Morning. A customer of ours builds dispensing drives for a big vending-machine manufacturer and wants a 36 mm planetary gear motor, nominally 100:1, on 24 V DC. They face price talks every year and will pass the squeeze on to us, so this is a mid-priced product with nothing in it we can't defend. Plan on 20,000 a year. We're a small-motor shop: presswork, turning and winding. We can't pay for moulds with moving side cores, and assembly is a few people at benches.

It has to give 1.85 N m at 60 rpm or better, both ways, on about 28 W. The longest run at that load is ten minutes in a dry 40 °C cabinet, then a long rest. To clear a jam it needs 8 N m for up to two seconds; their controller can limit the current if you tell them where. Allow 35 N sideways on the middle of the shaft's flat. There are only two wires, with 2.8 mm push-on receptacles, and swapping polarity must reverse it. A card reader sits close by, so keep electrical noise down.

Their bracket is fixed. The shaft is 8 mm, sticks out 19 mm from the mounting face and has a flat 15 mm long, 7 mm across. It is concentric with a 22 mm pilot, 3 mm high. Four M3 threads sit on a 28 mm circle, 6 mm deep, and no screw head may stand above the mounting face. The whole thing slides into a 42 mm bore, with 115 mm behind the mounting face including the tags, and must stay under 500 g.

## Design

The brief gives me two load cases. Running is 1.85 N m at 60 rpm or better for ten minutes. Clearing a jam is 8 N m for two seconds. I size the drive for 8.8 N m, so that the controller's limit can sit a little above the need. Two wires and reversal by polarity point to a brushed motor; a brushless one would need electronics that nobody has asked to pay for.

**Getting 100:1 past a 3 mm shaft**

Two equal stages would need 10:1 each. With a ring of 46 teeth at module 0.5, that means a sun of about five teeth and 2.5 mm pitch diameter, smaller than the 3.175 mm motor shaft it must sit on. So there are three stages. The first two have a sun of 11 and planets of 17, and the last a sun of 17 and planets of 14: 5.182 × 5.182 × 3.706 = 99.5. Profile shifts give both meshes of each planet one centre distance, 7.2 mm in the fast stages and 7.9 mm in the last.

All three stages share one ring, broached right through, so there is one toothed part to align. It is turned from 42CrMo4 tube, 36 mm outside and 22 mm long. The tie-screw holes run through its wall on a 29.5 mm circle. That leaves 0.97 mm between a hole and the nearest tooth root, the price of the 36 mm body.

**The last stage carries the jam**

At 8.8 N m each output pin takes 8.8/(3 × 0.0079) = 371 N, acting 2.6 mm from the carrier's face. The 3 mm pin bends with about 360 MPa, which case-hardened steel carries, as even its core yields near 600, so the pins can stand on one plate and I save a second one per stage. The plate's thickness is then set by bearing pressure at the mouth of the hole. At 4.5 mm, with 4.2 mm of full pin, it is about 230 MPa. The fast stages' 2.3 mm plate would see about 730 MPa here, against roughly 750 MPa yield for tempered 42CrMo4.

Carrier and shaft are two pieces. Cut as one, they would need about 97 g of 22 mm bar for some 23 g of steel. The shaft is C45 and drives the carrier by an 8 mm hexagon. A single flat like the customer's, along the full 4.5 mm, would bear with 8,800 × 3/(4.5 × 2.65²) = 840 MPa, well past C45's 450 MPa or so. I estimate 220 MPa on the hexagon. The shaft's end is riveted into a countersink and stays 0.1 mm below the carrier's face, clear of the next sun.

The output planets are cut from 16MnCr5 and case-hardened. The six fast planets, and the two carriers that are each one piece with the next sun, are sintered: at these numbers a press tool gives teeth, holes and lead-ins together. The sun carriers have no bearings and centre themselves among their planets. The second carrier's sun meets the same tooth force as the output planets in a weaker material, so I want it proved early.

Two 688 bearings, 6 mm apart between centres, hold the shaft. The 35 N side load acts 11.5 mm ahead of the front one, which takes 35 × 17.5/6 = 102 N; the rear takes 67 N. Both are small beside this size's static rating of about 600 N. A shoulder between the outer rings, 0.1 mm shorter than the spacer between the inner ones, sets the end play.

**A motor whose can is too thin for its field**

I use a 555-size motor: a 36 mm can, two ferrite arcs and a five-slot rotor of 24 mm diameter with a 0.5 mm air gap. Each coil has 70 turns of 0.25 mm wire. At about 107 mm a turn that is 37.5 m in all, and two parallel paths give 37.5 × 0.356/4 = 3.3 ohm; I reckon with 3.4. I expect 0.028 N m per ampere. With 700 conductors that needs 2π × 0.028/700 = 0.25 mWb a pole.

Half of that flux returns each way round the can. Its 0.91 mm wall offers 52 mm² over the full 57 mm length, which would mean 2.4 T, more than steel carries usefully. Making the can's whole side wall 0.76 mm thicker adds about 38 g. A rolled sleeve 0.76 mm thick and 28 mm long adds half of that, around the magnets, and brings the field down to about 1.7 T, or 1.9 T where vents and windows interrupt the wall. Its seam lies over the middle of a magnet, where the flux divides and hardly any runs round the wall.

The can is drawn from DC01. The rotor is 56 sheets of 0.5 mm electrical steel that interlock in the die, so a bench worker handles one pack. The brush holder and end insulators are glass-filled nylon from plain two-part moulds. A capacitor across the tags and a varistor on the commutator are there to cut noise.

At 73% gear efficiency, 1.85 N m asks the rotor for 0.0255 N m. With 0.28 A of idling current that makes 1.19 A, or 28.6 W, and (24 − 1.19 × 3.4)/0.028 = 713 rad/s, about 68 rpm at the output before brush drop. At 4.6 A the output gives 4.32 × 0.028 × 99.5 × 0.73 = 8.8 N m, so I size the parts for a limit of 4.6 A; hot magnets need more, as the list below shows.

**Closing it up by hand**

A zinc die-cast adapter joins motor and ring. It sinks the motor screws' heads, and a spring-steel washer covers their wells where the planets pass, so that these run against a flat face. The front flange is sintered with its screw pockets, then turned and tapped. Four M3 × 35 screws pull flange, ring and adapter together. At 1 N m each clamps with about 1,670 N, and friction holds 4 × 1,670 × 0.12 × 0.015 = 12 N m. The dowels only clock the parts. The adapter's zinc threads creep when warm; if a heat run leaves less than 9.2 N m, the cold torque at a 4.8 A limit, the front dowel must lose its play and share the torque.

The armature goes into the can with its magnets and spring, then brush gear and cover, and the can's rim is staked over. The pinion is pressed on with the shaft's far end supported through the cover. In the gearbox, the shaft enters the flange from behind with its rear bearing, the front bearing is pressed on from the front, and the ring, greased planets and carriers follow stage by stage. The motor closes the stack. Four screws give access to the gears; the motor itself is staked and is replaced whole. The host's wires push onto two tags, and no wire enters the gearbox.

**Against the brief**

- Ratio: met, 99.5:1. Two-wire reversal: met, on two 2.8 × 0.5 mm tags.
- Speed at 1.85 N m: met cold by calculation, about 68 rpm before brush drop. With the winding 80 K warmer it is about 64 rpm, and each volt of brush drop takes 3.4 rpm more, so the hot speed is to be tested; below 60 rpm the coils need fewer turns. Input is 28.6 W, about the 28 W asked, but some 32 W with hot magnets, which the customer has yet to accept. Both rest on the assumed efficiency.
- 8 N m for two seconds: by calculation the cold motor gives 8.8 N m at 4.6 A. After the ten-minute run, with magnets near 85 °C and 13% weaker, it gives 7.6 N m: missed. The limit must rise to at least 4.8 A, which means 9.2 N m cold; the strength sums must be redone and the sintered gears tested at that. The winding then warms by 4.8² × 3.4 × 2/(16.5 × 0.385) = 25 K, or 32 K from hot.
- Ten-minute run: to be tested. The loss is about 15 W; with no cooling at all, 443 g of mostly steel rises about 45 K on average, and the winding more.
- Side load: met on bearing load; life to be tested.
- Bracket: met; shaft, flat, pilot and threads have the brief's sizes. Screw heads lie 0.5 mm below the mounting face. The circlip stands 0.5 mm ahead of the pilot's face, within 7 mm of the axis, and the customer's coupling must clear it.
- Envelope: met, 37.5 mm over the sleeve for the 42 mm bore, and 103.8 of 115 mm behind the face to the tag ends.
- Mass: met, 443 g of 500 g. Electrical noise: to be tested. Price: not costed; gear cutting, sintering and casting are outside our shop and need quotes for 20,000 a year.

The weak spots are known. Without the current limit a stall draws 7 A and makes about 13.7 N m; hexagon and pins should survive, at about 340 and 570 MPa, but the sintered gears may not, and the clamped joint may slip until a dowel stops it. The rotor sheets' interlock depends on 0.02 mm of interference, to be proved at tool try-out. Varnishing, commutator skimming and balancing each need a station we must set up. There is no seal beyond bearing shields and close spigots, and no thermal cut-out. A jam held past two seconds heats the winding by some 12 to 16 K a second even at 4.8 A and can end in fire. So I also ask the controller to cut the supply once the current has stayed above 2 A for two seconds; running takes 1.19 A, and 8 N m about 4.2 A cold, 4.8 A hot. It then waits 30 s before another try. One try puts 4.8² × 3.4 × 2 = 157 J into the winding, so the average is 157/32 = 4.9 W, about the 4.8 W of running. After three failed tries it stays off until someone has cleared the jam. Nothing in the motor can do this in the controller's place, so the customer must agree to it before release. The bench must show that a hot motor's insulation outlasts the three tries, and that a stall held with the cut-off disabled starts no fire.

design.py (build123d, millimetres) builds the pieces and their assembly, and ends with product, the parts list, where each made piece names the folder of its shop programs. Its other words: bodies: what moves as one, the first standing still; joins: how the copies of a body hold; joints: a tree, each at 0 in the pose drawn; flexible: thin and springy; couples: gears, screws, belts and cables; springs: their two ends; cables: drawn only; order: each copy with the way it comes from, and how far; show: about six seconds of the product at work; stands: false if it is held, hung or bolted down; mounted: what a wall, door or bench holds; planet: wheels on a carrier; in_place: wound, tied or threaded where it sits; carries: the load of its use; yearly: how many are made in a year; spec: the ratings, loads, sizes and flows of such a product; drives: what moves each axis; tools: tool points with their payload; tolerances: datums, sizes and fits that matter, by piece. Part 1 of 2:

FILE: design.py
"""36 mm planetary gear motor: a 24 V brushed motor of the 555 frame and three planetary stages, 99.5:1."""

from math import acos, asin, cos, degrees, pi, radians, sin, tan

from build123d import *


# The centre line is z, which runs from the shaft toward the terminals.
# Gearbox stations count from the mounting face, motor stations from the can's front face.

BODY_D = 36
GEARBOX_L = 39  # three stages
MOTOR_L = 57
LEAD_IN = 0.3
PRESS = 0.02  # interference, on the diameter
PUNCH_LAND = 0.15  # the flat in which a sintered chamfer ends
FIT = 0.2  # play between moulded, drawn, punched or drilled faces
SLIP = 0.03  # play of spigots and bushes, on the diameter
FLOAT = 0.1  # axial play beside each turning piece
PLATING = 0.01  # what 5 um of zinc adds to a diameter; can and cover are drawn bare
M3, M3_PITCH, M3_CLEAR = 3, 0.5, 3.3
DRILL_POINT = 0.3  # length of a drill's point, in diameters

# ---- Front flange: 22 mm pilot and four M3 on a 28 mm circle, the usual face of 36 mm gearheads
FLANGE_L = 10.5
PILOT_D, PILOT_H, PILOT_CHAMFER = 22, 3, 0.5
MOUNT_PCD, MOUNT_ANGLE, MOUNTS, MOUNT_MOUTH = 28, 45, 4, 3.3
MOUNT_THREAD_L, MOUNT_DRILL_L = 6, 7.5
TIE_PCD, TIES = 29.5, 4
TIE_L = 35
POCKET_W, POCKET_DEPTH = 6, 3.5
SPIGOT_D, SPIGOT_H = 24.6, 1.3  # centres flange and adapter in the ring
CARRIER_ROOM_D = 22.4
DOWEL_D, DOWEL_L, DOWEL_ANGLE, DOWEL_HOLE_L = 2, 6, -20, 3.4  # ISO 2338, clocks the ring

# ---- Output bearings (688ZZ), shaft and circlip (DIN 471)
BEARING_D, BEARING_W, INNER_RING_D, BEARING_EDGE = 16, 5, 10.6, 0.2
SHIELD_PROFILE = [(INNER_RING_D / 2, 0.4), (5.5, 0.1), (6.4, 0.1), (6.6, 0.5), (6.9, 0.5), (7, 0.2), (7.3, 0.2), (7.3, 0.4), (7.5, 0.4), (7.5, 0)]  # radius, depth
SHIELD_SLITS, SHIELD_SLIT_R, SHIELD_SLIT, SHIELD_SLIT_DEPTH = 8, 7.1, (0.5, 0.3), 0.4
BEARING_SEAT_D = BEARING_D + 0.005  # H6: the outer rings slide in and keep their radial play
FRONT_BEARING_Z = 0.5 - PILOT_H
SPACER_L = 1  # between the inner rings
SHOULDER_D, SHOULDER_L = 14, SPACER_L - FLOAT  # between the outer rings, which leaves the shaft 0.1 of end play
SHOULDER_Z = FRONT_BEARING_Z + BEARING_W
REAR_BEARING_Z = SHOULDER_Z + SPACER_L
SHAFT_D, SHAFT_OUT, SHAFT_CHAMFER = 8, 19, 1.2
JOURNAL_D = SHAFT_D + 0.004  # k5 under the inner rings
FLAT_L, FLAT_ACROSS = 15, 7
COLLAR_D, COLLAR_L = 10, 0.5
COLLAR_Z = REAR_BEARING_Z + BEARING_W
HEX_AF = 8  # the carrier drives the shaft by a hexagon: 220 MPa on its flanks at 8.8 N m, half the shaft's yield
HEX_SINK_D = 9.8  # the shaft's end is riveted into this countersink
SHIM_D, SHIM_T = 10, 0.2  # picked from 0.1 to 0.5 thick, to fill the room under the circlip
GROOVE_D, GROOVE_W = 7.6, 0.9  # DIN 471 for an 8 mm shaft
GROOVE_Z = FRONT_BEARING_Z - SHIM_T - GROOVE_W
CLIP_T, CLIP_D, CLIP_OFFSET, CLIP_GAP = 0.8, 10, 0.3, 3
CLIP_LUG_R, CLIP_LUG_ANGLE = 7, 37
CLIP_EYE_D, CLIP_EYE_R, CLIP_EYE_ANGLE = 1.5, 5.4, 33

# ---- Gears: (teeth, profile shift); the shifts give both meshes of a planet one centre distance
MODULE, PRESSURE_ANGLE = 0.5, 20
THINNING = 0.04  # off each tooth: 0.08 of backlash in a mesh
ROOT_FILLET = 0.15
RING = (46, 0)
FAST_SUN, FAST_PLANET, FAST_ORBIT, FAST_W = (11, 0.34), (17, 0.1), 7.2, 3.5
SLOW_SUN, SLOW_PLANET, SLOW_ORBIT, SLOW_W = (17, 0.13), (14, 0.19), 7.9, 5
PLANETS = 3
FAST_RATIO = 1 + RING[0] / FAST_SUN[0]  # 5.182, first and second stage
SLOW_RATIO = 1 + RING[0] / SLOW_SUN[0]  # 3.706, output stage
PIN_HOLE, PLANET_BORE = 3, 3.06
PIN_D = PIN_HOLE + 0.012  # r5: more would overstrain the carriers' rims
PINION_L, PINION_GAP = 5.5, 0.5  # the gap to the first carrier outlasts the rotor's end play

# ---- Carriers, from the output back to the motor
OUTPUT_CARRIER_D, OUTPUT_CARRIER_T = 21.8, 4.5  # at 8.8 N m a pin bears with 230 MPa on steel that yields at 750
CARRIER_D, CARRIER_T = 20.6, 2.3
STAGE_L = CARRIER_T + FAST_W + 2 * FLOAT  # 6 a stage
OUTPUT_CARRIER_Z = COLLAR_Z + COLLAR_L
SECOND_CARRIER_Z = OUTPUT_CARRIER_Z + OUTPUT_CARRIER_T + SLOW_W + 2 * FLOAT
FIRST_CARRIER_Z = SECOND_CARRIER_Z + STAGE_L
PINION_Z = FIRST_CARRIER_Z + CARRIER_T + PINION_GAP
SHAFT_END_Z = OUTPUT_CARRIER_Z + OUTPUT_CARRIER_T - FLOAT
FAST_PIN_L, SLOW_PIN_L = CARRIER_T + FAST_W, OUTPUT_CARRIER_T + SLOW_W

# ---- Ring housing, thrust washer and motor adapter
RING_L, RING_TIP_D, RING_RECESS = 22, 22.3, 2
THRUST_D, THRUST_BORE, THRUST_T = 24.3, 7.5, 0.46
ADAPTER_Z = FLANGE_L + RING_L
ADAPTER_L = GEARBOX_L - ADAPTER_Z
ADAPTER_WALL, ADAPTER_BORE, ADAPTER_DRAFT, ADAPTER_FILLET = 1.4, 8, 3, 0.5
ADAPTER_RIB, TIE_BOSS_D = 1.7, 6.6  # at their roots
ADAPTER_DOWEL_L = DOWEL_L / 2 + FLOAT
CORING_ARCS = 64, 126  # between two tie screws, and inside them
WELL_D, WELL_FLOOR = 7, 2.2  # sinks the heads of the motor screws
MOTOR_SCREW_L, LOCK_WASHER_D, LOCK_WASHER_T = 6, 6.2, 0.8  # ISO 7045 on DIN 127
MOTOR_ANGLE = -45  # pole axis, from the first tie screw

# ---- Can: 555 face with a 13 mm boss and two M3 at 25 mm
CAN_T, CAN_CORNER = 0.91, 1.9
CAN_R = BODY_D / 2
CAN_IN_R = CAN_R - CAN_T
BOSS_D, BOSS_H, BOSS_CORNER, BOSS_HOLE = 13, 4.5, 0.5, 8
BUSH_PRESS = 0.03  # in bored seats, as plated
SKIMMED_BOSS_D = BOSS_D - BUSH_PRESS - PLATING  # zinc and bush bring it to size
BOSS_SEAT_D, BOSS_SEAT_Z = BOSS_D + SLIP, ADAPTER_L - BOSS_H - 0.5  # in the adapter
MOTOR_PCD = 25
THREAD_COLLAR_D, THREAD_COLLAR_H = 3.7, 1  # extruded from the hole's own metal
VENT_L, VENT_W, VENT_Z = 9, 3, 43.5
KEY_W = 5  # rim notches that clock the brush holder
COVER_SEAT_D = 34.8  # a step bored in the mouth centres and seats the cover
LUG_W, LUG_L, LUG_H = 2, 3, 0.6  # half-sheared stops for the magnets
STAKE_W, STAKE_LAP, STAKES = 4, 0.4, 4

# ---- Flux sleeve
SLEEVE_T, SLEEVE_SEAM = 0.76, 18  # seam in degrees
SLEEVE_Z, SLEEVE_L = 8, 28
TANG_W, TANG_L, TANG_SINK = 2.5, 2, 0.7
TANG_WINDOW = (TANG_W + 0.3, TANG_L + 0.3)

# ---- Field
MAGNET_IN_R, MAGNET_ARC, MAGNET_Z, MAGNET_L = 12.5, 124, 8, 30
SPRING_WIRE, SPRING_LEG, SPRING_PRELOAD = 2, 18, 6  # degrees: 26 N on each magnet, which a stall pushes with 6.4 N
SPRING_SEAT_R = CAN_IN_R - SPRING_WIRE / 2
SPRING_ANGLE = 90 - MAGNET_ARC / 2 - degrees(asin(SPRING_WIRE / 2 / SPRING_SEAT_R))
SPRING_R = SPRING_SEAT_R * sin(radians(SPRING_ANGLE))

# ---- Rotor: five slots, lap wound over two teeth
ROTOR_SHAFT_D, ROTOR_SHAFT_L = 3.175, 71
ROTOR_SHAFT_Z = PINION_Z - GEARBOX_L
PINION_BORE = 3.16  # honed to H5 and pressed on the h5 journal
ROTOR_BORE, KNURL_D = 3.2, 3.3  # the laminations pass over a journal and grip on the knurl
INSULATOR_BORE = KNURL_D + FIT
COMMUTATOR_BORE = 3.16  # pressed on the ground journal: about 30 MPa in the glass-filled phenolic hub
SLOTS = 5
SLOT_PITCH = 360 / SLOTS
ROTOR_D, YOKE_D, TOOTH_W, SHOE_T, SLOT_MOUTH = 24, 8, 3, 1.3, 2.2
LAMINATION_T, LAMINATIONS = 0.5, 56
STACK_Z, STACK_L = 9, LAMINATIONS * LAMINATION_T
DIMPLE_D, DIMPLE_H, DIMPLE_R = 1.2, LAMINATION_T / 2, 9.5  # a half-shear in each tooth locks sheet to sheet
DIMPLE_PEG_D = DIMPLE_D + PRESS  # the die is wider than its punch, so each peg is tight in the next sheet's pit
INSULATOR_D, INSULATOR_T, INSULATOR_HUB_D, INSULATOR_HUB_L = 23.4, 1, 5.6, 5.5
PEG_R, PEG_L = 5.1, 1.5  # the insulator's pegs fill the slots' roots up to this radius
LINER_T, LINER_BEND_R, LINER_L = 0.25, 0.25, STACK_L + 2 * INSULATOR_T
COIL_TURNS, COIL_WIRE = 70, 0.25
COIL_LAYERS = ((5.9, 8.2), (8.3, 10.2))  # radii of the lower and the upper side in a slot
END_TURN_W, END_TURN_H, END_TURN_R, END_TURN_RISE = 1.5, 4.5, 6.3, 3.1
COMMUTATOR_D, COMMUTATOR_L, BAR_T, BAR_L, BAR_SLIT = 9, 11, 0.8, 9.8, 5  # as skimmed; slit in degrees
COMMUTATOR_Z = 43.5  # gives the rotor 0.3 of end play; the gap of 1 before it takes up the scatter of the pack's length
KNURL_PAST = 2  # beyond each end of the pack
KNURL_FROM, KNURL_TO = STACK_Z - KNURL_PAST - ROTOR_SHAFT_Z, STACK_Z + STACK_L + KNURL_PAST - ROTOR_SHAFT_Z  # along the shaft
BAR_Z, HOOK_W, HOOK_L, HOOK_R = 0.8, 1.4, 1.6, 6.5
VARISTOR_D, VARISTOR_T = 13, 0.8
ROTOR_WASHER_D, ROTOR_WASHER_BORE, ROTOR_WASHER_T = 7, 3.2, 0.5
ROTOR_WASHER_ZS = [STACK_Z - INSULATOR_HUB_L - k * ROTOR_WASHER_T for k in (1, 2)] + [COMMUTATOR_Z + COMMUTATOR_L]
FRONT_BUSH_D, FRONT_BUSH_L = 11.5, 6
REAR_BUSH_D, REAR_BUSH_L = 8, 3.5
FRONT_SEAT_D, REAR_SEAT_D = FRONT_BUSH_D + PLATING, REAR_BUSH_D + PLATING

# ---- End cap
COVER_Z, COVER_D, COVER_HOLE = 55.2, COVER_SEAT_D - SLIP - 2 * PLATING, 5
COVER_VENT_D, COVER_VENT_R, COVER_VENT_ANGLES = 3, 11.5, (20, 200)
SPREADER_SLOT, SPREADER_PLACES = (6.4, 2.2), ((8.2, -5), (-8.2, 5))  # two pins reach through to hold the brushes apart
HOLDER_D, HOLDER_WALL, HOLDER_L, HOLDER_BORE, MOULD_DRAFT = 33.9, 1.5, 9, 9.5, 1
HOLDER_FLOOR_Z = COVER_Z - HOLDER_WALL
GROMMET_L, GROMMET_W, GROMMET_H = 7, 3.2, 1.8  # carries each terminal through the cover
COVER_SLOT = (GROMMET_L + 2 * FIT, GROMMET_W + 2 * FIT)
BRUSH_Z, BRUSH_W, BRUSH_H = 50, 3.5, 5
BRUSH_TAIL = (2.4, 3.2, 2)  # across, along the axis, long
LEAF_T, LEAF_W, LEAF_BEND_R, LEAF_TIP = 0.2, 6, 2, 3.5
JAW_W, JAW_H, JAW_BEND_R = 2.7, 1.5, 0.4  # two jaws, bent out of the leaf's window, grip the brush's tail
JAW_GAP = BRUSH_TAIL[0] - 0.06  # free; the tail springs each aside with 7 N
LEAF_WINDOW = (4, BRUSH_TAIL[1] + FIT / 2)
LEAF_X, LEAF_Y = 9, 11.5  # inner faces of its brush arm and its root
LEAF_PRELOAD = 12  # degrees: 0.9 N on the brush
TERMINAL_T, TERMINAL_HEAD_W, TERMINAL_SHANK_W, TERMINAL_LUG = 0.5, 8.4, 4.4, 0.8
TERMINAL_R = LEAF_Y + LEAF_T + TERMINAL_T / 2
TAG_W, TAG_L, TAG_HOLE = 2.8, 7, 1.3  # DIN 46244 quick-connect tab 2.8 x 0.5
RIVET_D, RIVET_PITCH, RIVET_HOLE = 1.2, 3.6, 1.3
CAPACITOR_D, CAPACITOR_T, CAPACITOR_R, CAPACITOR_ANGLE = 4, 2.4, 10.5, 48

ROLL, FLAT_ANGLE, CLIP_ANGLE = 10, -150, -117


def polar(r, angle):
    return r * cos(radians(angle)), r * sin(radians(angle))


def sector(r0, r1, arc, middle=0):
    """A piece of a ring, as a sketch."""
    a, b = middle - arc / 2, middle + arc / 2
    with BuildSketch(mode=Mode.PRIVATE) as sketch:
        with BuildLine():
            ThreePointArc(polar(r0, a), polar(r0, middle), polar(r0, b))
            Line(polar(r0, b), polar(r1, b))
            ThreePointArc(polar(r1, b), polar(r1, middle), polar(r1, a))
            Line(polar(r1, a), polar(r0, a))
        make_face()
    return sketch.sketch


def corners(sketch, *points):
    """The corners of a sketch under construction that lie at these points."""
    return [sketch.vertices().sort_by_distance((*p, 0))[0] for p in points]


def tip_radius(gear):
    return MODULE * (gear[0] / 2 + gear[1] + 1)


def root_radius(gear):
    return tip_radius(gear) - 2.25 * MODULE


def gear_outline(gear, root_r=None, tip_r=None, thinning=THINNING):
    """Involute teeth, the first on +x, as a sketch."""
    teeth, shift = gear
    root_r, tip_r = root_r or root_radius(gear), tip_r or tip_radius(gear)
    alpha, pitch = radians(PRESSURE_ANGLE), 360 / teeth
    base_r = MODULE * teeth / 2 * cos(alpha)

    def half_tooth(r):
        roll = acos(min(1, base_r / r))
        return degrees((pi / 2 + 2 * shift * tan(alpha) - thinning / MODULE) / teeth + tan(alpha) - alpha - tan(roll) + roll)

    foot_r = root_r if gear == RING else max(base_r, root_r + ROOT_FILLET)
    radii = [foot_r + (tip_r - foot_r) * (k / 4) ** 1.5 for k in range(5)]
    with BuildSketch(mode=Mode.PRIVATE) as sketch:
        with BuildLine():
            for middle in (k * pitch for k in range(teeth)):
                rising, falling = ([polar(r, middle + side * half_tooth(r)) for r in radii] for side in (-1, 1))
                Spline(*rising)
                ThreePointArc(rising[-1], polar(tip_r, middle), falling[-1])
                Spline(*falling[::-1])
                gap = falling[0], polar(root_r, middle + pitch / 2), polar(foot_r, middle + pitch - half_tooth(foot_r))
                ThreePointArc(*gap)
        make_face()
    return sketch.sketch


def ring_outline():
    """The room inside the ring's teeth."""
    return gear_outline(RING, RING_TIP_D / 2, tip_radius(RING) + MODULE / 4, -THINNING)


def rotor_outline(lap=0):
    """Five teeth with their shoes and a slot on +x; lap widens the teeth."""
    with BuildSketch(mode=Mode.PRIVATE) as sketch:
        Circle(ROTOR_D / 2 - lap)
        Circle(ROTOR_D / 2 - SHOE_T - lap, mode=Mode.SUBTRACT)
        with PolarLocations(ROTOR_D / 2, SLOTS):
            Rectangle(4 * SHOE_T, SLOT_MOUTH, mode=Mode.SUBTRACT)
        with PolarLocations(0, SLOTS, SLOT_PITCH / 2):
            Rectangle(ROTOR_D / 2 - SHOE_T, TOOTH_W + 2 * lap, align=(Align.MIN, Align.CENTER))
        Circle(YOKE_D / 2 + lap)
        fillet(sketch.vertices(), 0.35)
    return sketch.sketch


def dimples(d):
    """One circle in each tooth of the rotor, as a sketch."""
    with BuildSketch(mode=Mode.PRIVATE) as sketch:
        with PolarLocations(DIMPLE_R, SLOTS, SLOT_PITCH / 2):
            Circle(d / 2)
    return sketch.sketch


def lead_in(r, z, side, inward, land=0):
    """The ring that a chamfer takes off the edge at radius r on the face z. side: 1 for tooth tips, -1 for a bore; inward: the way into the piece along z."""
    start, past, deep = r - side * (LEAD_IN + land), r + side * LEAD_IN, z + inward * LEAD_IN
    with BuildPart(mode=Mode.PRIVATE) as ring:
        with BuildSketch(Plane.XZ):
            with BuildLine():
                slope = [(r - side * land, deep), (past, deep)] if land else [(past, deep + inward * LEAD_IN)]
                Polyline((start, z), *slope, (past, z), close=True)
            make_face()
        revolve(axis=Axis.Z)
    return ring.part


def drilled(d, depth):
    """A blind hole along +z with the drill's point."""
    with BuildPart(mode=Mode.PRIVATE) as hole:
        with BuildSketch(Plane.XZ):
            Polygon((0, 0), (d / 2, 0), (d / 2, depth), (0, depth + DRILL_POINT * d), align=None)
        revolve(axis=Axis.Z)
    return hole.part


def ring_part(d, bore, length, edge=0):
    """A washer, bush or pin that stands on z = 0."""
    with BuildPart() as part:
        with BuildSketch():
            Circle(d / 2)
        extrude(amount=length)
        if edge:
            chamfer(part.edges().filter_by(GeomType.CIRCLE), edge)
        if bore:
            Hole(bore / 2)
    return part.part


DOWEL_AT = polar(TIE_PCD / 2, DOWEL_ANGLE)


# ---------------------------------------------------------------- Gearbox

def make_front_flange():
    seat_r, spigot_r, end = BEARING_SEAT_D / 2, (SPIGOT_D - SLIP) / 2, FLANGE_L + SPIGOT_H
    with BuildPart() as part:
        with BuildSketch(Plane.XZ) as section:
            Polygon((seat_r, -PILOT_H), (PILOT_D / 2, -PILOT_H), (PILOT_D / 2, 0), (BODY_D / 2, 0), (BODY_D / 2, FLANGE_L),
                    (spigot_r, FLANGE_L), (spigot_r, end), (CARRIER_ROOM_D / 2, end), (CARRIER_ROOM_D / 2, COLLAR_Z),
                    (seat_r, COLLAR_Z), (seat_r, SHOULDER_Z + SHOULDER_L), (SHOULDER_D / 2, SHOULDER_Z + SHOULDER_L),
                    (SHOULDER_D / 2, SHOULDER_Z), (seat_r, SHOULDER_Z), align=None)
            chamfer(corners(section, (PILOT_D / 2, -PILOT_H)), PILOT_CHAMFER)
            chamfer(corners(section, (seat_r, -PILOT_H), (BODY_D / 2, 0), (BODY_D / 2, FLANGE_L), (spigot_r, end), (seat_r, COLLAR_Z)), LEAD_IN)
        revolve(axis=Axis.Z)
        # Pockets for the screw heads, open to the rim
        with BuildSketch():
            with PolarLocations((TIE_PCD + POCKET_W) / 2, TIES):
                SlotCenterToCenter(POCKET_W, POCKET_W)
        extrude(amount=POCKET_DEPTH, mode=Mode.SUBTRACT)
        with PolarLocations(TIE_PCD / 2, TIES):
            Hole(M3_CLEAR / 2)
        # Blind mounting threads
        with BuildSketch():
            with PolarLocations(MOUNT_PCD / 2, MOUNTS, MOUNT_ANGLE):
                Circle(M3 / 2)
        extrude(amount=MOUNT_THREAD_L, mode=Mode.SUBTRACT)
        with PolarLocations(MOUNT_PCD / 2, MOUNTS, MOUNT_ANGLE):
            add(drilled(M3 - M3_PITCH, MOUNT_DRILL_L), mode=Mode.SUBTRACT)
            Cone(MOUNT_MOUTH / 2, 0, DRILL_POINT * MOUNT_MOUTH, align=(Align.CENTER, Align.CENTER, Align.MIN), mode=Mode.SUBTRACT)
        with Locations(Pos(*DOWEL_AT, FLANGE_L) * Rot(180, 0, 0)):
            add(drilled(DOWEL_D + FIT, DOWEL_HOLE_L), mode=Mode.SUBTRACT)
    return part.part


def shaft_body(end_z):
    """The output shaft, with its hexagon running to end_z."""
    r = SHAFT_D / 2
    with BuildPart() as part:
        with BuildSketch(Plane.XZ) as section:
            Polygon((0, -SHAFT_OUT), (r, -SHAFT_OUT), (r, GROOVE_Z), (GROOVE_D / 2, GROOVE_Z), (GROOVE_D / 2, GROOVE_Z + GROOVE_W),
                    (JOURNAL_D / 2, GROOVE_Z + GROOVE_W), (JOURNAL_D / 2, COLLAR_Z), (COLLAR_D / 2, COLLAR_Z), (COLLAR_D / 2, OUTPUT_CARRIER_Z),
                    (0, OUTPUT_CARRIER_Z), align=None)
            chamfer(corners(section, (r, -SHAFT_OUT)), SHAFT_CHAMFER)
        revolve(axis=Axis.Z)
        with BuildSketch(Plane.XY.offset(-SHAFT_OUT)):
            with Locations((FLAT_ACROSS, 0)):
                Rectangle(SHAFT_D, SHAFT_D)
        extrude(amount=FLAT_L, mode=Mode.SUBTRACT)
        with BuildSketch(Plane.XY.offset(OUTPUT_CARRIER_Z)):
            RegularPolygon((HEX_AF + PRESS) / 2, 6, major_radius=False, rotation=30)
        extrude(amount=end_z - OUTPUT_CARRIER_Z)
    return part.part


def make_output_shaft():
    head_r = HEX_SINK_D / 2 - FLOAT
    with BuildPart() as part:
        add(shaft_body(SHAFT_END_Z))
        # The riveted head
        with Locations((0, 0, SHAFT_END_Z)):
            Cone(0, head_r, head_r, align=(Align.CENTER, Align.CENTER, Align.MAX))
    return part.part


def make_ring_housing():
    with BuildPart() as part:
        with BuildSketch():
            Circle(BODY_D / 2)
        extrude(amount=RING_L)
        with BuildSketch(Plane.XY, Plane.XY.offset(RING_L - RING_RECESS)):
            Circle(SPIGOT_D / 2)
        extrude(amount=RING_RECESS, mode=Mode.SUBTRACT)
        ends = part.edges().filter_by(GeomType.CIRCLE).group_by(Axis.Z)
        chamfer(ends[0] + ends[-1], LEAD_IN)
        extrude(ring_outline(), amount=RING_L, dir=(0, 0, 1), mode=Mode.SUBTRACT)
        add([lead_in(RING_TIP_D / 2, RING_RECESS, -1, 1), lead_in(RING_TIP_D / 2, RING_L - RING_RECESS, -1, -1)], mode=Mode.SUBTRACT)
        with PolarLocations(TIE_PCD / 2, TIES):
            Hole(M3_CLEAR / 2)
        with Locations(Pos(*DOWEL_AT), Pos(*DOWEL_AT, RING_L) * Rot(180, 0, 0)):
            add(drilled(DOWEL_D, DOWEL_HOLE_L), mode=Mode.SUBTRACT)
    return part.part


def bored_gear(gear, width, bore, land=0):
    """A gear with lead-ins on its teeth and in its bore at both ends, so that it goes in either way up."""
    with BuildPart() as part:
        extrude(gear_outline(gear), amount=width, dir=(0, 0, 1))
        Hole(bore / 2)
        for z, inward in ((0, 1), (width, -1)):
            add([lead_in(tip_radius(gear), z, 1, inward, land), lead_in(bore / 2, z, -1, inward, land)], mode=Mode.SUBTRACT)
    return part.part


def make_planet():
    return bored_gear(FAST_PLANET, FAST_W, PLANET_BORE, PUNCH_LAND)


def make_output_planet():
    return bored_gear(SLOW_PLANET, SLOW_W, PLANET_BORE)


def make_pinion():
    return bored_gear(FAST_SUN, PINION_L, PINION_BORE)


def sun_carrier(sun, width):
    """A plate for three pins, in one with the sun of the next stage."""
    with BuildPart() as part:
        with BuildSketch():
            Circle(CARRIER_D / 2)
            with PolarLocations(FAST_ORBIT, PLANETS):
                Circle(PIN_HOLE / 2, mode=Mode.SUBTRACT)
        extrude(amount=CARRIER_T)
        extrude(gear_outline(sun), amount=width + FLOAT, dir=(0, 0, -1))
        add(lead_in(tip_radius(sun), -width - FLOAT, 1, 1, PUNCH_LAND), mode=Mode.SUBTRACT)
    return part.part


def make_first_carrier():
    return sun_carrier(FAST_SUN, FAST_W)


def make_second_carrier():
    return sun_carrier(SLOW_SUN, SLOW_W)


def make_output_carrier():
    with BuildPart() as part:
        with BuildSketch():
            Circle(OUTPUT_CARRIER_D / 2)
            with PolarLocations(SLOW_ORBIT, PLANETS):
                Circle(PIN_HOLE / 2, mode=Mode.SUBTRACT)
            RegularPolygon(HEX_AF / 2, 6, major_radius=False, rotation=30, mode=Mode.SUBTRACT)
        extrude(amount=OUTPUT_CARRIER_T)
        add(lead_in(HEX_AF / 2, 0, -1, 1), mode=Mode.SUBTRACT)
        with Locations((0, 0, OUTPUT_CARRIER_T)):
            Cone(0, HEX_SINK_D / 2, HEX_SINK_D / 2, align=(Align.CENTER, Align.CENTER, Align.MAX), mode=Mode.SUBTRACT)
    return part.part


def make_planet_pin():
    return ring_part(PIN_D, 0, FAST_PIN_L, LEAD_IN)


def make_output_pin():
    return ring_part(PIN_D, 0, SLOW_PIN_L, LEAD_IN)


def make_thrust_washer():
    return ring_part(THRUST_D, THRUST_BORE, THRUST_T)


def adapter_coring(past=0):
    """Two pockets that the die cores out of the adapter's motor side, between hub, rim and screws."""
    hub_r = BOSS_D / 2 + ADAPTER_RIB
    with BuildPart(mode=Mode.PRIVATE) as room:
        with BuildSketch(Plane.XY.offset(ADAPTER_WALL)) as floor:
            for angle in (MOTOR_ANGLE - 90, MOTOR_ANGLE + 90):
                add(sector(hub_r, BODY_D / 2 - ADAPTER_RIB, CORING_ARCS[0], angle))
                add(sector(hub_r, (TIE_PCD - TIE_BOSS_D) / 2, CORING_ARCS[1], angle))
            fillet(floor.vertices(), 2 * ADAPTER_FILLET)
        extrude(amount=ADAPTER_L - ADAPTER_WALL + past, taper=-ADAPTER_DRAFT)
        fillet(room.edges().group_by(Axis.Z)[0], ADAPTER_FILLET)
    return room.part


def adapter_wells():
    with BuildPart(mode=Mode.PRIVATE) as wells:
        with BuildSketch(Plane.XY.offset(ADAPTER_L - WELL_FLOOR)):
            with PolarLocations(MOTOR_PCD / 2, 2, MOTOR_ANGLE):
                Circle(WELL_D / 2)
        extrude(amount=-ADAPTER_L, taper=-ADAPTER_DRAFT)
        fillet(wells.edges().group_by(Axis.Z)[-1], 0.4)
    return wells.part


def make_motor_adapter():
    spigot_r, seat_r = (SPIGOT_D - SLIP) / 2, BOSS_SEAT_D / 2
    with BuildPart() as part:
        with BuildSketch(Plane.XZ) as section:
            Polygon((ADAPTER_BORE / 2, -SPIGOT_H), (spigot_r, -SPIGOT_H), (spigot_r, 0), (BODY_D / 2, 0), (BODY_D / 2, ADAPTER_L),
                    (seat_r, ADAPTER_L), (seat_r, BOSS_SEAT_Z), (ADAPTER_BORE / 2, BOSS_SEAT_Z), align=None)
            chamfer(corners(section, (spigot_r, -SPIGOT_H), (BODY_D / 2, 0), (BODY_D / 2, ADAPTER_L)), LEAD_IN)
            chamfer(corners(section, (seat_r, ADAPTER_L)), BOSS_CORNER)
        revolve(axis=Axis.Z)
        add(adapter_coring(), mode=Mode.SUBTRACT)
        add(adapter_wells(), mode=Mode.SUBTRACT)
        with PolarLocations(MOTOR_PCD / 2, 2, MOTOR_ANGLE):
            Hole(M3_CLEAR / 2)
        with PolarLocations(TIE_PCD / 2, TIES):
            Hole(M3 / 2)
        with Locations(DOWEL_AT):
            add(drilled(DOWEL_D + FIT, ADAPTER_DOWEL_L), mode=Mode.SUBTRACT)
    return part.part


# ---------------------------------------------------------------- Motor

def can_section(wall, stock=0):
    """Half of all that the can's outside encloses, or with wall = CAN_T its inside, on the XZ plane."""
    boss_r, top = SKIMMED_BOSS_D / 2 + stock - wall, wall - BOSS_H
    with BuildSketch(Plane.XZ, mode=Mode.PRIVATE) as section:
        Polygon((0, top), (boss_r, top), (boss_r, wall), (CAN_R - wall, wall), (CAN_R - wall, MOTOR_L), (0, MOTOR_L), align=None)
        fillet(corners(section, (boss_r, top)), BOSS_CORNER + CAN_T - wall)
        fillet(corners(section, (boss_r, wall)), BOSS_CORNER + wall)
        fillet(corners(section, (CAN_R - wall, wall)), CAN_CORNER + CAN_T - wall)
    return section.sketch


def drawn_can():
    """The can before its lugs and rim are staked."""
    with BuildPart() as part:
        revolve(can_section(0), Axis.Z)
        revolve(can_section(CAN_T), Axis.Z, mode=Mode.SUBTRACT)
        with BuildSketch(Plane.XY.offset(CAN_T)):
            with PolarLocations(MOTOR_PCD / 2, 2):
                Circle(THREAD_COLLAR_D / 2)
        extrude(amount=THREAD_COLLAR_H)
        with BuildSketch(Plane.XY.offset(CAN_T)):
            Circle(FRONT_SEAT_D / 2)
        extrude(amount=-BOSS_H, mode=Mode.SUBTRACT)
        Hole(BOSS_HOLE / 2)
        with PolarLocations(MOTOR_PCD / 2, 2):
            Hole(M3 / 2)
        # The cover's seat
        with BuildSketch(Plane.XY.offset(COVER_Z)):
            Circle(COVER_SEAT_D / 2)
        extrude(amount=MOTOR_L - COVER_Z, mode=Mode.SUBTRACT)
        add(lead_in(COVER_SEAT_D / 2, MOTOR_L, -1, -1), mode=Mode.SUBTRACT)
        # Vents, and windows for the sleeve's tangs, between the magnets
        with BuildSketch(Plane.XZ):
            with Locations((0, VENT_Z)):
                SlotOverall(VENT_L, VENT_W)
            with Locations((0, SLEEVE_Z + TANG_L / 2)):
                Rectangle(*TANG_WINDOW)
        extrude(amount=BODY_D, both=True, mode=Mode.SUBTRACT)
        # Rim notches
        with BuildSketch(Plane.YZ):
            with Locations((0, HOLDER_FLOOR_Z)):
                Rectangle(KEY_W, KEY_W, align=(Align.CENTER, Align.MIN))
        extrude(amount=BODY_D, both=True, mode=Mode.SUBTRACT)
    return part.part


def make_can():
    lug_arc, stake_arc, rim_z = degrees(LUG_W / CAN_IN_R), degrees(STAKE_W / CAN_IN_R), COVER_Z + CAN_T
    beside = (MAGNET_ARC + lug_arc) / 2
    side_stops = [(lug_arc, a, MAGNET_Z + (MAGNET_L - LUG_L) / 2, LUG_L) for a in (beside, 180 - beside)]
    end_stops = [(lug_arc, a, MAGNET_Z - LUG_W, LUG_W) for a in (0, 180)]
    lip_r = COVER_SEAT_D / 2 - STAKE_LAP
    with BuildPart() as part:
        add(drawn_can())
        for arc, angle, z, length in side_stops + end_stops:
            extrude(Pos(0, 0, z) * sector(CAN_IN_R - LUG_H, CAN_R - LUG_H, arc, angle), amount=length, dir=(0, 0, 1))
            extrude(Pos(0, 0, z) * sector(CAN_R - LUG_H, CAN_R + LUG_H, arc, angle), amount=length, dir=(0, 0, 1), mode=Mode.SUBTRACT)
        # The rim is swaged over the cover, which it clamps on the step
        for angle in ((k + 0.5) * 360 / STAKES for k in range(STAKES)):
            extrude(Pos(0, 0, rim_z) * sector(lip_r, CAN_R + LUG_H, stake_arc, angle), amount=MOTOR_L - rim_z, dir=(0, 0, 1), mode=Mode.SUBTRACT)
            with BuildSketch(Plane.XZ.rotated((0, 0, angle - stake_arc / 2))):
                Polygon((lip_r, rim_z), (CAN_R, rim_z), (CAN_R - 2 * STAKE_LAP, MOTOR_L), (lip_r, MOTOR_L), align=None)
            revolve(axis=Axis.Z, revolution_arc=stake_arc)
    return part.part


def rolled_sleeve():
    """The sleeve before its tangs are staked."""
    with BuildPart() as part:
        extrude(sector(CAN_R, CAN_R + SLEEVE_T, 360 - SLEEVE_SEAM, 180), amount=SLEEVE_L, dir=(0, 0, 1))
    return part.part


def make_flux_sleeve():
    out_r, arc = CAN_R + SLEEVE_T, degrees(TANG_W / CAN_R)
    with BuildPart() as part:
        add(rolled_sleeve())
        # Two tangs of the front edge slope down into the can's windows
        for angle in (90, 270):
            side = Plane.XZ.rotated((0, 0, angle - arc / 2))
            with BuildSketch(side):
                Polygon((CAN_R - TANG_SINK, 0), (out_r, 0), (CAN_R, TANG_L), align=None)
            revolve(axis=Axis.Z, revolution_arc=arc)
            with BuildSketch(side):
                Polygon((out_r - TANG_SINK, 0), (out_r + TANG_SINK, 0), (out_r + TANG_SINK, 2 * TANG_L), align=None)
            revolve(axis=Axis.Z, revolution_arc=arc, mode=Mode.SUBTRACT)
    return part.part


def make_magnet():
    with BuildPart() as part:
        extrude(sector(MAGNET_IN_R, CAN_IN_R, MAGNET_ARC), amount=MAGNET_L, dir=(0, 0, 1))
        chamfer(part.edges().filter_by(GeomType.CIRCLE), LEAD_IN)
    return part.part


def make_magnet_spring():
    """A hairpin that spreads the magnets against the can's lugs."""
    with BuildPart() as part:
        with BuildLine(Plane.XZ):
            Line((-SPRING_R, SPRING_LEG), (-SPRING_R, 0))
            ThreePointArc((-SPRING_R, 0), (0, -SPRING_R), (SPRING_R, 0))
            Line((SPRING_R, 0), (SPRING_R, SPRING_LEG))
        with BuildSketch(Plane.XY.offset(SPRING_LEG)):
            with Locations((-SPRING_R, 0)):
                Circle(SPRING_WIRE / 2)
        sweep()
    return part.part


def rotor_shaft_profile(stock=0):
    """Two ground journals, and between them a straight knurl with a ramp at each end."""
    r, crest = ROTOR_SHAFT_D / 2 + stock, KNURL_D / 2
    return [(0, 0), (r - LEAD_IN, 0), (r, LEAD_IN), (r, KNURL_FROM - LEAD_IN), (crest, KNURL_FROM), (crest, KNURL_TO), (r, KNURL_TO + LEAD_IN),
            (r, ROTOR_SHAFT_L - LEAD_IN), (r - LEAD_IN, ROTOR_SHAFT_L), (0, ROTOR_SHAFT_L)]


def make_rotor_shaft():
    with BuildPart() as part:
        with BuildSketch(Plane.XZ):
            Polygon(*rotor_shaft_profile(), align=None)
        revolve(axis=Axis.Z)
    return part.part


def make_lamination():
    with BuildPart() as part:
        extrude(rotor_outline(), amount=LAMINATION_T)
        Hole(ROTOR_BORE / 2)
        extrude(dimples(DIMPLE_PEG_D), amount=LAMINATION_T + DIMPLE_H)
        extrude(dimples(DIMPLE_D), amount=DIMPLE_H, mode=Mode.SUBTRACT)
    return part.part


def make_end_insulator():
    """Keeps the end turns off the pack's face and the shaft; pegs clock it in the slots."""
    with BuildPart() as part:
        with BuildSketch():
            add(rotor_outline())
            Circle(INSULATOR_D / 2, mode=Mode.INTERSECT)
            Circle(PEG_R + FLOAT)
        extrude(amount=INSULATOR_T)
        extrude(dimples(DIMPLE_D + 2 * FIT), amount=DIMPLE_H + FLOAT, mode=Mode.SUBTRACT)
        with BuildSketch():
            Circle(INSULATOR_HUB_D / 2)
        extrude(amount=INSULATOR_HUB_L, taper=MOULD_DRAFT)
        with BuildSketch():
            Circle(PEG_R)
            add(rotor_outline(FIT / 2), mode=Mode.SUBTRACT)
        extrude(amount=-PEG_L)
        chamfer(part.edges().group_by(Axis.Z)[0], FIT)
        Hole(INSULATOR_BORE / 2)
    return part.part


def liner_path():
    """The corners of a slot liner's outer face: a lip under each shoe, both flanks, and a floor above the insulators' pegs."""
    r, half, floor = ROTOR_D / 2 - SHOE_T, radians(SLOT_PITCH / 2), PEG_R + FIT
    lip = polar(r, degrees(asin(SLOT_MOUTH / 2 / r)))
    top = polar(r, degrees(half - asin(TOOTH_W / 2 / r)))
    foot = (floor, floor * tan(half) - TOOTH_W / 2 / cos(half))
    return [lip, top, foot] + [(x, -y) for x, y in (foot, top, lip)]


def make_slot_liner():
    """Folded film between the wire and the iron, through the pack and both insulators."""
    path = liner_path()
    with BuildPart() as part:
        with BuildSketch() as section:
            Polygon(*path, align=None)
            fillet(corners(section, *path[1:-1]), LINER_BEND_R + LINER_T)
            offset(amount=-LINER_T, mode=Mode.SUBTRACT)
            with Locations((path[0][0], 0)):
                Rectangle(SHOE_T, SLOT_MOUTH, mode=Mode.SUBTRACT)
        extrude(amount=LINER_L)
    return part.part


def make_coil():
    """One bundle of turns: low in one slot, high in the next but one; the end turns spiral past those of its neighbours."""
    span, half = 2 * SLOT_PITCH, STACK_L / 2 + INSULATOR_T
    angles = [span * (k / 10 - 0.1) for k in range(13)]
    inner, outer = ([polar(END_TURN_R + END_TURN_RISE * a / span + side * END_TURN_W / 2, a) for a in angles] for side in (-1, 1))
    with BuildPart() as part:
        with BuildSketch(Plane.XY.offset(half)):
            with BuildLine():
                Spline(*outer)
                Line(outer[-1], inner[-1])
                Spline(*inner[::-1])
                Line(inner[0], outer[0])
            make_face()
        extrude(amount=END_TURN_H, dir=(0, 0, 1))
        fillet(part.edges().group_by(Axis.Z)[-1].filter_by(GeomType.LINE), END_TURN_H / 2)
        mirror(about=Plane.XY)
        with BuildSketch():
            add(sector(*COIL_LAYERS[0], SLOT_PITCH))
            add(sector(*COIL_LAYERS[1], SLOT_PITCH, span))
            with PolarLocations(0, SLOTS, SLOT_PITCH / 2):
                Rectangle(ROTOR_D, TOOTH_W + 2 * LINER_T, align=(Align.MIN, Align.CENTER), mode=Mode.SUBTRACT)
        extrude(amount=half, both=True)
    return part.part


def make_commutator_hub():
    with BuildPart() as part:
        with BuildSketch():
            Circle(COMMUTATOR_D / 2 - BAR_T)
        extrude(amount=COMMUTATOR_L)
        with BuildSketch():
            Circle(COMMUTATOR_D / 2)
        extrude(amount=BAR_Z)
        Hole(COMMUTATOR_BORE / 2)
    return part.part


def make_commutator_bar():
    r = COMMUTATOR_D / 2
    with BuildPart() as part:
        extrude(sector(r - BAR_T, r, SLOT_PITCH - BAR_SLIT), amount=BAR_L, dir=(0, 0, 1))
        # The hook to which two coil ends are fused
        with BuildSketch():
            with Locations((HOOK_R, 0)):
                Rectangle(HOOK_R - r + BAR_T / 2, HOOK_W, align=(Align.MAX, Align.CENTER))
        extrude(amount=HOOK_L)
    return part.part


def rear_vents():
    """The openings through both holder and cover, as a sketch."""
    with BuildSketch(mode=Mode.PRIVATE) as sketch:
        with Locations(*[polar(COVER_VENT_R, a) for a in COVER_VENT_ANGLES]):
            Circle(COVER_VENT_D / 2)
        with Locations(*SPREADER_PLACES):
            SlotOverall(*SPREADER_SLOT)
    return sketch.sketch


def make_brush_holder():
    """z = 0 is the face that the cover bears on."""
    r, lean = HOLDER_D / 2, (HOLDER_L - HOLDER_WALL) * tan(radians(MOULD_DRAFT))
    floor = Plane.XY.offset(-HOLDER_WALL)
    with BuildPart() as part:
        with BuildSketch(Plane.XZ) as section:
            Polygon((HOLDER_BORE / 2, 0), (HOLDER_BORE / 2, -HOLDER_WALL), (r - HOLDER_WALL, -HOLDER_WALL),
                    (r - HOLDER_WALL + lean, -HOLDER_L), (r - lean, -HOLDER_L), (r, -HOLDER_WALL), (r, 0), align=None)
            chamfer(corners(section, (r - lean, -HOLDER_L)), LEAD_IN)
            fillet(corners(section, (r - HOLDER_WALL, -HOLDER_WALL)), HOLDER_WALL / 2)
        revolve(axis=Axis.Z)
        # Keys for the can's notches
        with BuildSketch():
            with PolarLocations(r, 2):
                Rectangle(2 * (CAN_R - r - 2 * FLOAT), KEY_W - 2 * FLOAT)
        extrude(amount=-HOLDER_WALL)
        # Grommets and slots for the terminals
        with BuildSketch():
            with GridLocations(0, 2 * TERMINAL_R, 1, 2):
                SlotOverall(GROMMET_L, GROMMET_W)
        extrude(amount=GROMMET_H, taper=MOULD_DRAFT)
        with BuildSketch(floor):
            with GridLocations(0, 2 * TERMINAL_R, 1, 2):
                Rectangle(TERMINAL_SHANK_W + FIT, TERMINAL_T + FIT / 2)
        extrude(amount=HOLDER_WALL + GROMMET_H, mode=Mode.SUBTRACT)
        # Nest for the capacitor
        with BuildSketch(floor):
            with Locations(polar(CAPACITOR_R, CAPACITOR_ANGLE)):
                Circle(CAPACITOR_D / 2 + FIT + 0.6 * HOLDER_WALL)
                Circle(CAPACITOR_D / 2 + FIT, mode=Mode.SUBTRACT)
        extrude(amount=-CAPACITOR_T / 2)
        extrude(rear_vents(), amount=-HOLDER_WALL, mode=Mode.SUBTRACT)
    return part.part


def cover_section(wall, r=CAN_R):
    """Half of all that lies before the cover's inner face, or with wall = CAN_T its outer, on the XZ plane."""
    boss_r, top = (REAR_BUSH_D - FIT) / 2 + wall, REAR_BUSH_L + wall  # as drawn, before boring
    with BuildSketch(Plane.XZ, mode=Mode.PRIVATE) as section:
        Polygon((0, -10), (r, -10), (r, wall), (boss_r, wall), (boss_r, top), (0, top), align=None)
        fillet(corners(section, (boss_r, top)), BOSS_CORNER + wall)
        fillet(corners(section, (boss_r, wall)), BOSS_CORNER + CAN_T - wall)
    return section.sketch


def make_rear_cover():
    with BuildPart() as part:
        revolve(cover_section(CAN_T), Axis.Z)
        revolve(cover_section(0), Axis.Z, mode=Mode.SUBTRACT)
        # The rim runs true with the bush's seat; the holder's grommets clock the cover
        with BuildSketch():
            Circle(COVER_D / 2)
        extrude(amount=REAR_BUSH_L + CAN_T, mode=Mode.INTERSECT)
        with BuildSketch():
            with GridLocations(0, 2 * TERMINAL_R, 1, 2):
                SlotOverall(*COVER_SLOT)
            add(rear_vents())
        extrude(amount=CAN_T, mode=Mode.SUBTRACT)
        with BuildSketch():
            Circle(REAR_SEAT_D / 2)
        extrude(amount=REAR_BUSH_L, mode=Mode.SUBTRACT)
        Hole(COVER_HOLE / 2)
    return part.part


def make_brush_leaf():
    """Round the motor's axis, with z = 0 at the middle of the brush."""
    x, y = LEAF_X + LEAF_T, LEAF_Y + LEAF_T
    grip, root, tip = JAW_GAP / 2, LEAF_WINDOW[0] / 2, LEAF_X + JAW_H
    with BuildPart() as part:
        with BuildSketch() as section:
            Polygon((-TERMINAL_HEAD_W / 2, -y), (x, -y), (x, LEAF_TIP), (LEAF_X, LEAF_TIP), (LEAF_X, -LEAF_Y), (-TERMINAL_HEAD_W / 2, -LEAF_Y), align=None)
            fillet(corners(section, (LEAF_X, -LEAF_Y)), LEAF_BEND_R)
            fillet(corners(section, (x, -y)), LEAF_BEND_R + LEAF_T)
        extrude(amount=LEAF_W / 2, both=True)
        with BuildSketch(Plane.YZ):
            Rectangle(*LEAF_WINDOW)
        extrude(amount=CAN_R, mode=Mode.SUBTRACT)
        with BuildSketch() as jaws:
            Polygon((LEAF_X, root), (LEAF_X, grip), (tip, grip), (tip, grip + LEAF_T), (x, grip + LEAF_T), (x, root), align=None)
            fillet(corners(jaws, (x, grip + LEAF_T)), JAW_BEND_R)
            fillet(corners(jaws, (LEAF_X, grip)), JAW_BEND_R + LEAF_T)
            mirror(about=Plane.XZ)
        extrude(amount=JAW_W / 2, both=True)
        with BuildSketch(Plane.XZ):
            with GridLocations(RIVET_PITCH, 0, 2, 1):
                Circle(RIVET_HOLE / 2)
        extrude(amount=CAN_R, mode=Mode.SUBTRACT)
    return part.part


def make_brush():
    with BuildPart() as part:
        with BuildSketch(Plane.YZ):
            Rectangle(BRUSH_W, BRUSH_H)
        extrude(amount=LEAF_X)
        with BuildSketch(Plane.YZ.offset(LEAF_X)):
            Rectangle(*BRUSH_TAIL[:2])
        extrude(amount=BRUSH_TAIL[2])
        chamfer(part.edges().group_by(Axis.X)[-1], LEAD_IN)
        Hole(COMMUTATOR_D / 2)
    return part.part


RIVET_Y = BRUSH_Z - HOLDER_FLOOR_Z
TAG_END = HOLDER_WALL + GROMMET_H + TERMINAL_LUG + TAG_L
TAG_HOLE_Y = TAG_END - 3


def terminal_outline(staked):
    """The head's shoulder on y = 0 takes a plug's pull; two lugs, staked out over the grommet, take its push."""
    shank, tag, top = TERMINAL_SHANK_W / 2, TAG_W / 2, HOLDER_WALL + GROMMET_H
    lug, unstaked = shank + TERMINAL_LUG, top + TERMINAL_LUG * (1 + TERMINAL_LUG / (shank - tag))
    lugs = [(shank, top), (lug, top), (lug, top + TERMINAL_LUG), (tag, top + TERMINAL_LUG)] if staked else [(shank, unstaked), (tag, unstaked)]
    right = [(TERMINAL_HEAD_W / 2, RIVET_Y - LEAF_W / 2), (TERMINAL_HEAD_W / 2, 0), (shank, 0), *lugs, (tag, TAG_END - 2 * LEAD_IN), (tag - 2 * LEAD_IN, TAG_END)]
    return right + [(-x, y) for x, y in right[::-1]]


def make_terminal(staked=True):
    with BuildPart() as part:
        with BuildSketch():
            Polygon(*terminal_outline(staked), align=None)
            with Locations((-RIVET_PITCH / 2, RIVET_Y), (RIVET_PITCH / 2, RIVET_Y)):
                Circle(RIVET_HOLE / 2, mode=Mode.SUBTRACT)
            with Locations((0, TAG_HOLE_Y)):
                Circle(TAG_HOLE / 2, mode=Mode.SUBTRACT)
        extrude(amount=TERMINAL_T)
    return part.part


# ---------------------------------------------------------------- Standard parts

def make_bearing_outer():
    """The outer ring with both shields: a rolled edge, a raised band and a sunk lip."""
    r = BEARING_D / 2
    face = [*SHIELD_PROFILE, (r - BEARING_EDGE, 0), (r, BEARING_EDGE)]
    with BuildPart() as part:
        with BuildSketch(Plane.XZ):
            Polygon(*face, *[(x, BEARING_W - z) for x, z in face[::-1]], align=None)
        revolve(axis=Axis.Z)
        # Slits in the shields' rolled edges
        with BuildSketch(Plane.XY, Plane.XY.offset(BEARING_W - SHIELD_SLIT_DEPTH)):
            with PolarLocations(SHIELD_SLIT_R, SHIELD_SLITS):
                Rectangle(*SHIELD_SLIT)
        extrude(amount=SHIELD_SLIT_DEPTH, mode=Mode.SUBTRACT)
    return part.part


def make_bearing_inner():
    with BuildPart() as part:
        add(ring_part(INNER_RING_D, SHAFT_D, BEARING_W))
        chamfer(part.edges().filter_by(GeomType.CIRCLE).group_by(SortBy.RADIUS)[0], BEARING_EDGE)
    return part.part


def make_circlip():
    x, y = polar(CLIP_LUG_R, CLIP_LUG_ANGLE)
    with BuildPart() as part:
        with BuildSketch() as outline:
            with BuildLine():
                ThreePointArc((x, -y), (CLIP_LUG_R, 0), (x, y))
                Line((x, y), (0, CLIP_D / 2))
                ThreePointArc((0, CLIP_D / 2), (-CLIP_D / 2 - CLIP_OFFSET, 0), (0, -CLIP_D / 2))
                Line((0, -CLIP_D / 2), (x, -y))
            make_face()
            Circle(GROOVE_D / 2, mode=Mode.SUBTRACT)
            Rectangle(CLIP_D, CLIP_GAP, align=(Align.MIN, Align.CENTER), mode=Mode.SUBTRACT)
            fillet(outline.vertices().sort_by(Axis.X)[-4:], 0.6)
            with Locations(polar(CLIP_EYE_R, CLIP_EYE_ANGLE), polar(CLIP_EYE_R, -CLIP_EYE_ANGLE)):
                Circle(CLIP_EYE_D / 2, mode=Mode.SUBTRACT)
        extrude(amount=CLIP_T)
    return part.part


def make_tie_screw():
    """ISO 4762 M3."""
    head_d, head_h, key, socket = 5.5, 3, 2.5, 1.65
    with BuildPart() as part:
        with BuildSketch(Plane.XZ) as section:
            Polygon((0, -TIE_L), (M3 / 2, -TIE_L), (M3 / 2, 0), (head_d / 2, 0), (head_d / 2, head_h), (0, head_h), align=None)
            chamfer(corners(section, (M3 / 2, -TIE_L), (head_d / 2, head_h)), LEAD_IN)
        revolve(axis=Axis.Z)
        with BuildSketch(Plane.XY.offset(head_h)):
            RegularPolygon(key / 2, 6, major_radius=False)
        extrude(amount=-socket, mode=Mode.SUBTRACT)
    return part.part


def make_motor_screw():
    """ISO 7045 M3."""
    head_d, head_h = 5.6, 2.4
    with BuildPart() as part:
        with BuildSketch(Plane.XZ) as section:
            Polygon((0, -MOTOR_SCREW_L), (M3 / 2, -MOTOR_SCREW_L), (M3 / 2, 0), (head_d / 2, 0), (head_d / 2, head_h), (0, head_h), align=None)
            chamfer(corners(section, (M3 / 2, -MOTOR_SCREW_L)), LEAD_IN)
            fillet(corners(section, (head_d / 2, head_h)), head_h / 2)
        revolve(axis=Axis.Z)
        with BuildSketch(Plane.XY.offset(head_h)):
            Rectangle(3, 0.7)
            Rectangle(0.7, 3)
        extrude(amount=-1.4, mode=Mode.SUBTRACT)
    return part.part


def make_lock_washer():
    """DIN 127, drawn flat as tightened."""
    with BuildPart() as part:
        with BuildSketch():
            Circle(LOCK_WASHER_D / 2)
            Circle((M3 + 0.1) / 2, mode=Mode.SUBTRACT)
            Rectangle(LOCK_WASHER_D, 0.3, align=(Align.MIN, Align.CENTER), mode=Mode.SUBTRACT)
        extrude(amount=LOCK_WASHER_T)
    return part.part

def make_rivet():
    """A solid rivet as set, with a round head at each end."""
    grip, head_r, head_h = LEAF_T + TERMINAL_T, 0.875 * RIVET_D, 0.6 * RIVET_D
    with BuildPart() as part:
        with BuildSketch(Plane.XZ):
            with BuildLine():
                Polyline((0, head_h), (0, -grip / 2), (RIVET_D / 2, -grip / 2), (RIVET_D / 2, 0), (head_r, 0))
                TangentArc((0, head_h), (head_r, 0), tangent=(1, 0))
            make_face()
        revolve(axis=Axis.Z)
        mirror(about=Plane.XY.offset(-grip / 2))
    return part.part


def make_shim():
    return ring_part(SHIM_D, SHAFT_D + SLIP, SHIM_T)


def make_bearing_spacer():
    return ring_part(SHIM_D, SHAFT_D + SLIP, SPACER_L)


def make_dowel():
    return ring_part(DOWEL_D, 0, DOWEL_L, DOWEL_D / 10)


def make_front_bush():
    return ring_part(FRONT_BUSH_D + BUSH_PRESS, ROTOR_SHAFT_D + SLIP, FRONT_BUSH_L, LEAD_IN)


def make_rear_bush():
    return ring_part(REAR_BUSH_D + BUSH_PRESS, ROTOR_SHAFT_D + SLIP, REAR_BUSH_L, LEAD_IN)


def make_rotor_washer():
    return ring_part(ROTOR_WASHER_D, ROTOR_WASHER_BORE, ROTOR_WASHER_T)


def make_varistor():
    return ring_part(VARISTOR_D, COMMUTATOR_D + 2 * FIT, VARISTOR_T)


def make_capacitor():
    return ring_part(CAPACITOR_D, 0, CAPACITOR_T, LEAD_IN)


# ---------------------------------------------------------------- Places

def at(z, angle=0):
    return Pos(0, 0, z) * Rot(0, 0, angle)


def spot(place, *point):
    return list((place * Pos(*point)).position)


def way(place, *direction):
    return list((place * Pos(*direction)).position - place.position)


def planet_places(z, angle, orbit, gear):
    """Each planet turned as it has rolled round the ring from the gap on +x."""
    angles = [angle + k * 360 / PLANETS for k in range(PLANETS)]
    return [GEARBOX * at(z, a) * Pos(orbit, 0) * Rot(0, 0, -a * RING[0] / gear[0]) for a in angles]


FLIP = Rot(180, 0, 0)
CENTRE_LINE = Pos(0, 0, CAN_R + SLEEVE_T) * Rot(-90, 0, 0)
GEARBOX = CENTRE_LINE * at(0, ROLL)
MOTOR = GEARBOX * at(GEARBOX_L, MOTOR_ANGLE)
OUTPUT_ANGLE = FLAT_ANGLE - ROLL
SECOND_ANGLE = OUTPUT_ANGLE * SLOW_RATIO + 180 / SLOW_SUN[0]
FIRST_ANGLE = SECOND_ANGLE * FAST_RATIO
PINION_ANGLE = FIRST_ANGLE * FAST_RATIO
FAST_PINS = planet_places(FIRST_CARRIER_Z, FIRST_ANGLE, FAST_ORBIT, FAST_PLANET) + planet_places(SECOND_CARRIER_Z, SECOND_ANGLE, FAST_ORBIT, FAST_PLANET)
SLOW_PINS = planet_places(OUTPUT_CARRIER_Z, OUTPUT_ANGLE, SLOW_ORBIT, SLOW_PLANET)
BEARINGS = [GEARBOX * at(z) for z in (FRONT_BEARING_Z, REAR_BEARING_Z)]
POLES = [MOTOR, MOTOR * at(0, 180)]
SLOT_PLACES = [MOTOR * at(0, k * SLOT_PITCH) for k in range(SLOTS)]
SPRING_PLACE = MOTOR * Pos(0, -SPRING_SEAT_R * cos(radians(SPRING_ANGLE)), MAGNET_Z + SPRING_R + 2)
CAPACITOR_PLACE = MOTOR * Pos(*polar(CAPACITOR_R, CAPACITOR_ANGLE), HOLDER_FLOOR_Z - CAPACITOR_T)
SCREW_SEATS = [pole * Pos(MOTOR_PCD / 2, 0, -WELL_FLOOR - LOCK_WASHER_T) for pole in POLES]

if __name__ == "__main__":
    bearing_outer, bearing_inner, tie_screw = make_bearing_outer(), make_bearing_inner(), make_tie_screw()
    fast_planet, slow_planet, fast_pin, slow_pin = make_planet(), make_output_planet(), make_planet_pin(), make_output_pin()
    motor_screw, lock_washer, magnet, rivet = make_motor_screw(), make_lock_washer(), make_magnet(), make_rivet()
    lamination, insulator, coil, bar = make_lamination(), make_end_insulator(), make_coil(), make_commutator_bar()
    leaf, brush, terminal = make_brush_leaf(), make_brush(), make_terminal()
    dowel, rotor_washer, liner = make_dowel(), make_rotor_washer(), make_slot_liner()
    assembly = Compound(children=[
        GEARBOX * make_front_flange(),  # Front flange-1
        *[place * bearing_outer for place in BEARINGS],  # Bearing outer ring
        *[place * bearing_inner for place in BEARINGS],  # Bearing inner ring
        GEARBOX * at(SHOULDER_Z) * make_bearing_spacer(),  # Bearing spacer-1
        GEARBOX * at(0, OUTPUT_ANGLE) * make_output_shaft(),  # Output shaft-1
        GEARBOX * at(FRONT_BEARING_Z - SHIM_T) * make_shim(),  # Shim-1
        CENTRE_LINE * at(GROOVE_Z + GROOVE_W - CLIP_T, CLIP_ANGLE) * make_circlip(),  # Circlip-1
        *[GEARBOX * at(POCKET_DEPTH, k * 360 / TIES) * Pos(TIE_PCD / 2, 0) * FLIP * tie_screw for k in range(TIES)],  # Tie screw
        GEARBOX * at(FLANGE_L) * make_ring_housing(),  # Ring housing-1
        *[GEARBOX * Pos(*DOWEL_AT, z - DOWEL_L / 2) * dowel for z in (FLANGE_L, ADAPTER_Z)],  # Dowel
        GEARBOX * at(OUTPUT_CARRIER_Z, OUTPUT_ANGLE) * make_output_carrier(),  # Output carrier-1
        *[place * slow_pin for place in SLOW_PINS],  # Output pin
        *[place * at(OUTPUT_CARRIER_T + FLOAT) * slow_planet for place in SLOW_PINS],  # Output planet
        GEARBOX * at(SECOND_CARRIER_Z, SECOND_ANGLE) * make_second_carrier(),  # Second carrier-1
        GEARBOX * at(FIRST_CARRIER_Z, FIRST_ANGLE) * make_first_carrier(),  # First carrier-1
        *[place * fast_pin for place in FAST_PINS],  # Planet pin
        *[place * at(CARRIER_T + FLOAT) * fast_planet for place in FAST_PINS],  # Planet
        GEARBOX * at(PINION_Z, PINION_ANGLE) * make_pinion(),  # Pinion-1
        GEARBOX * at(ADAPTER_Z - SPIGOT_H - THRUST_T) * make_thrust_washer(),  # Thrust washer-1
        GEARBOX * at(ADAPTER_Z) * make_motor_adapter(),  # Motor adapter-1
        *[place * lock_washer for place in SCREW_SEATS],  # Lock washer
        *[place * FLIP * motor_screw for place in SCREW_SEATS],  # Motor screw
        MOTOR * make_can(),  # Can-1
        MOTOR * at(SLEEVE_Z) * make_flux_sleeve(),  # Flux sleeve-1
        *[pole * at(MAGNET_Z) * magnet for pole in POLES],  # Magnet
        SPRING_PLACE * make_magnet_spring(),  # Magnet spring-1
        MOTOR * at(CAN_T - BOSS_H) * make_front_bush(),  # Front bush-1
        MOTOR * at(ROTOR_SHAFT_Z) * make_rotor_shaft(),  # Rotor shaft-1
        *[MOTOR * at(STACK_Z + k * LAMINATION_T) * lamination for k in range(LAMINATIONS)],  # Lamination
        MOTOR * at(STACK_Z) * FLIP * insulator,  # End insulator-1
        MOTOR * at(STACK_Z + STACK_L) * insulator,  # End insulator-2
        *[place * at(STACK_Z - INSULATOR_T) * liner for place in SLOT_PLACES],  # Slot liner
        *[place * at(STACK_Z + STACK_L / 2) * coil for place in SLOT_PLACES],  # Coil
        MOTOR * at(COMMUTATOR_Z) * make_commutator_hub(),  # Commutator hub-1
        *[place * at(COMMUTATOR_Z + BAR_Z, SLOT_PITCH / 2) * bar for place in SLOT_PLACES],  # Commutator bar
        MOTOR * at(COMMUTATOR_Z + BAR_Z + HOOK_L) * make_varistor(),  # Varistor-1
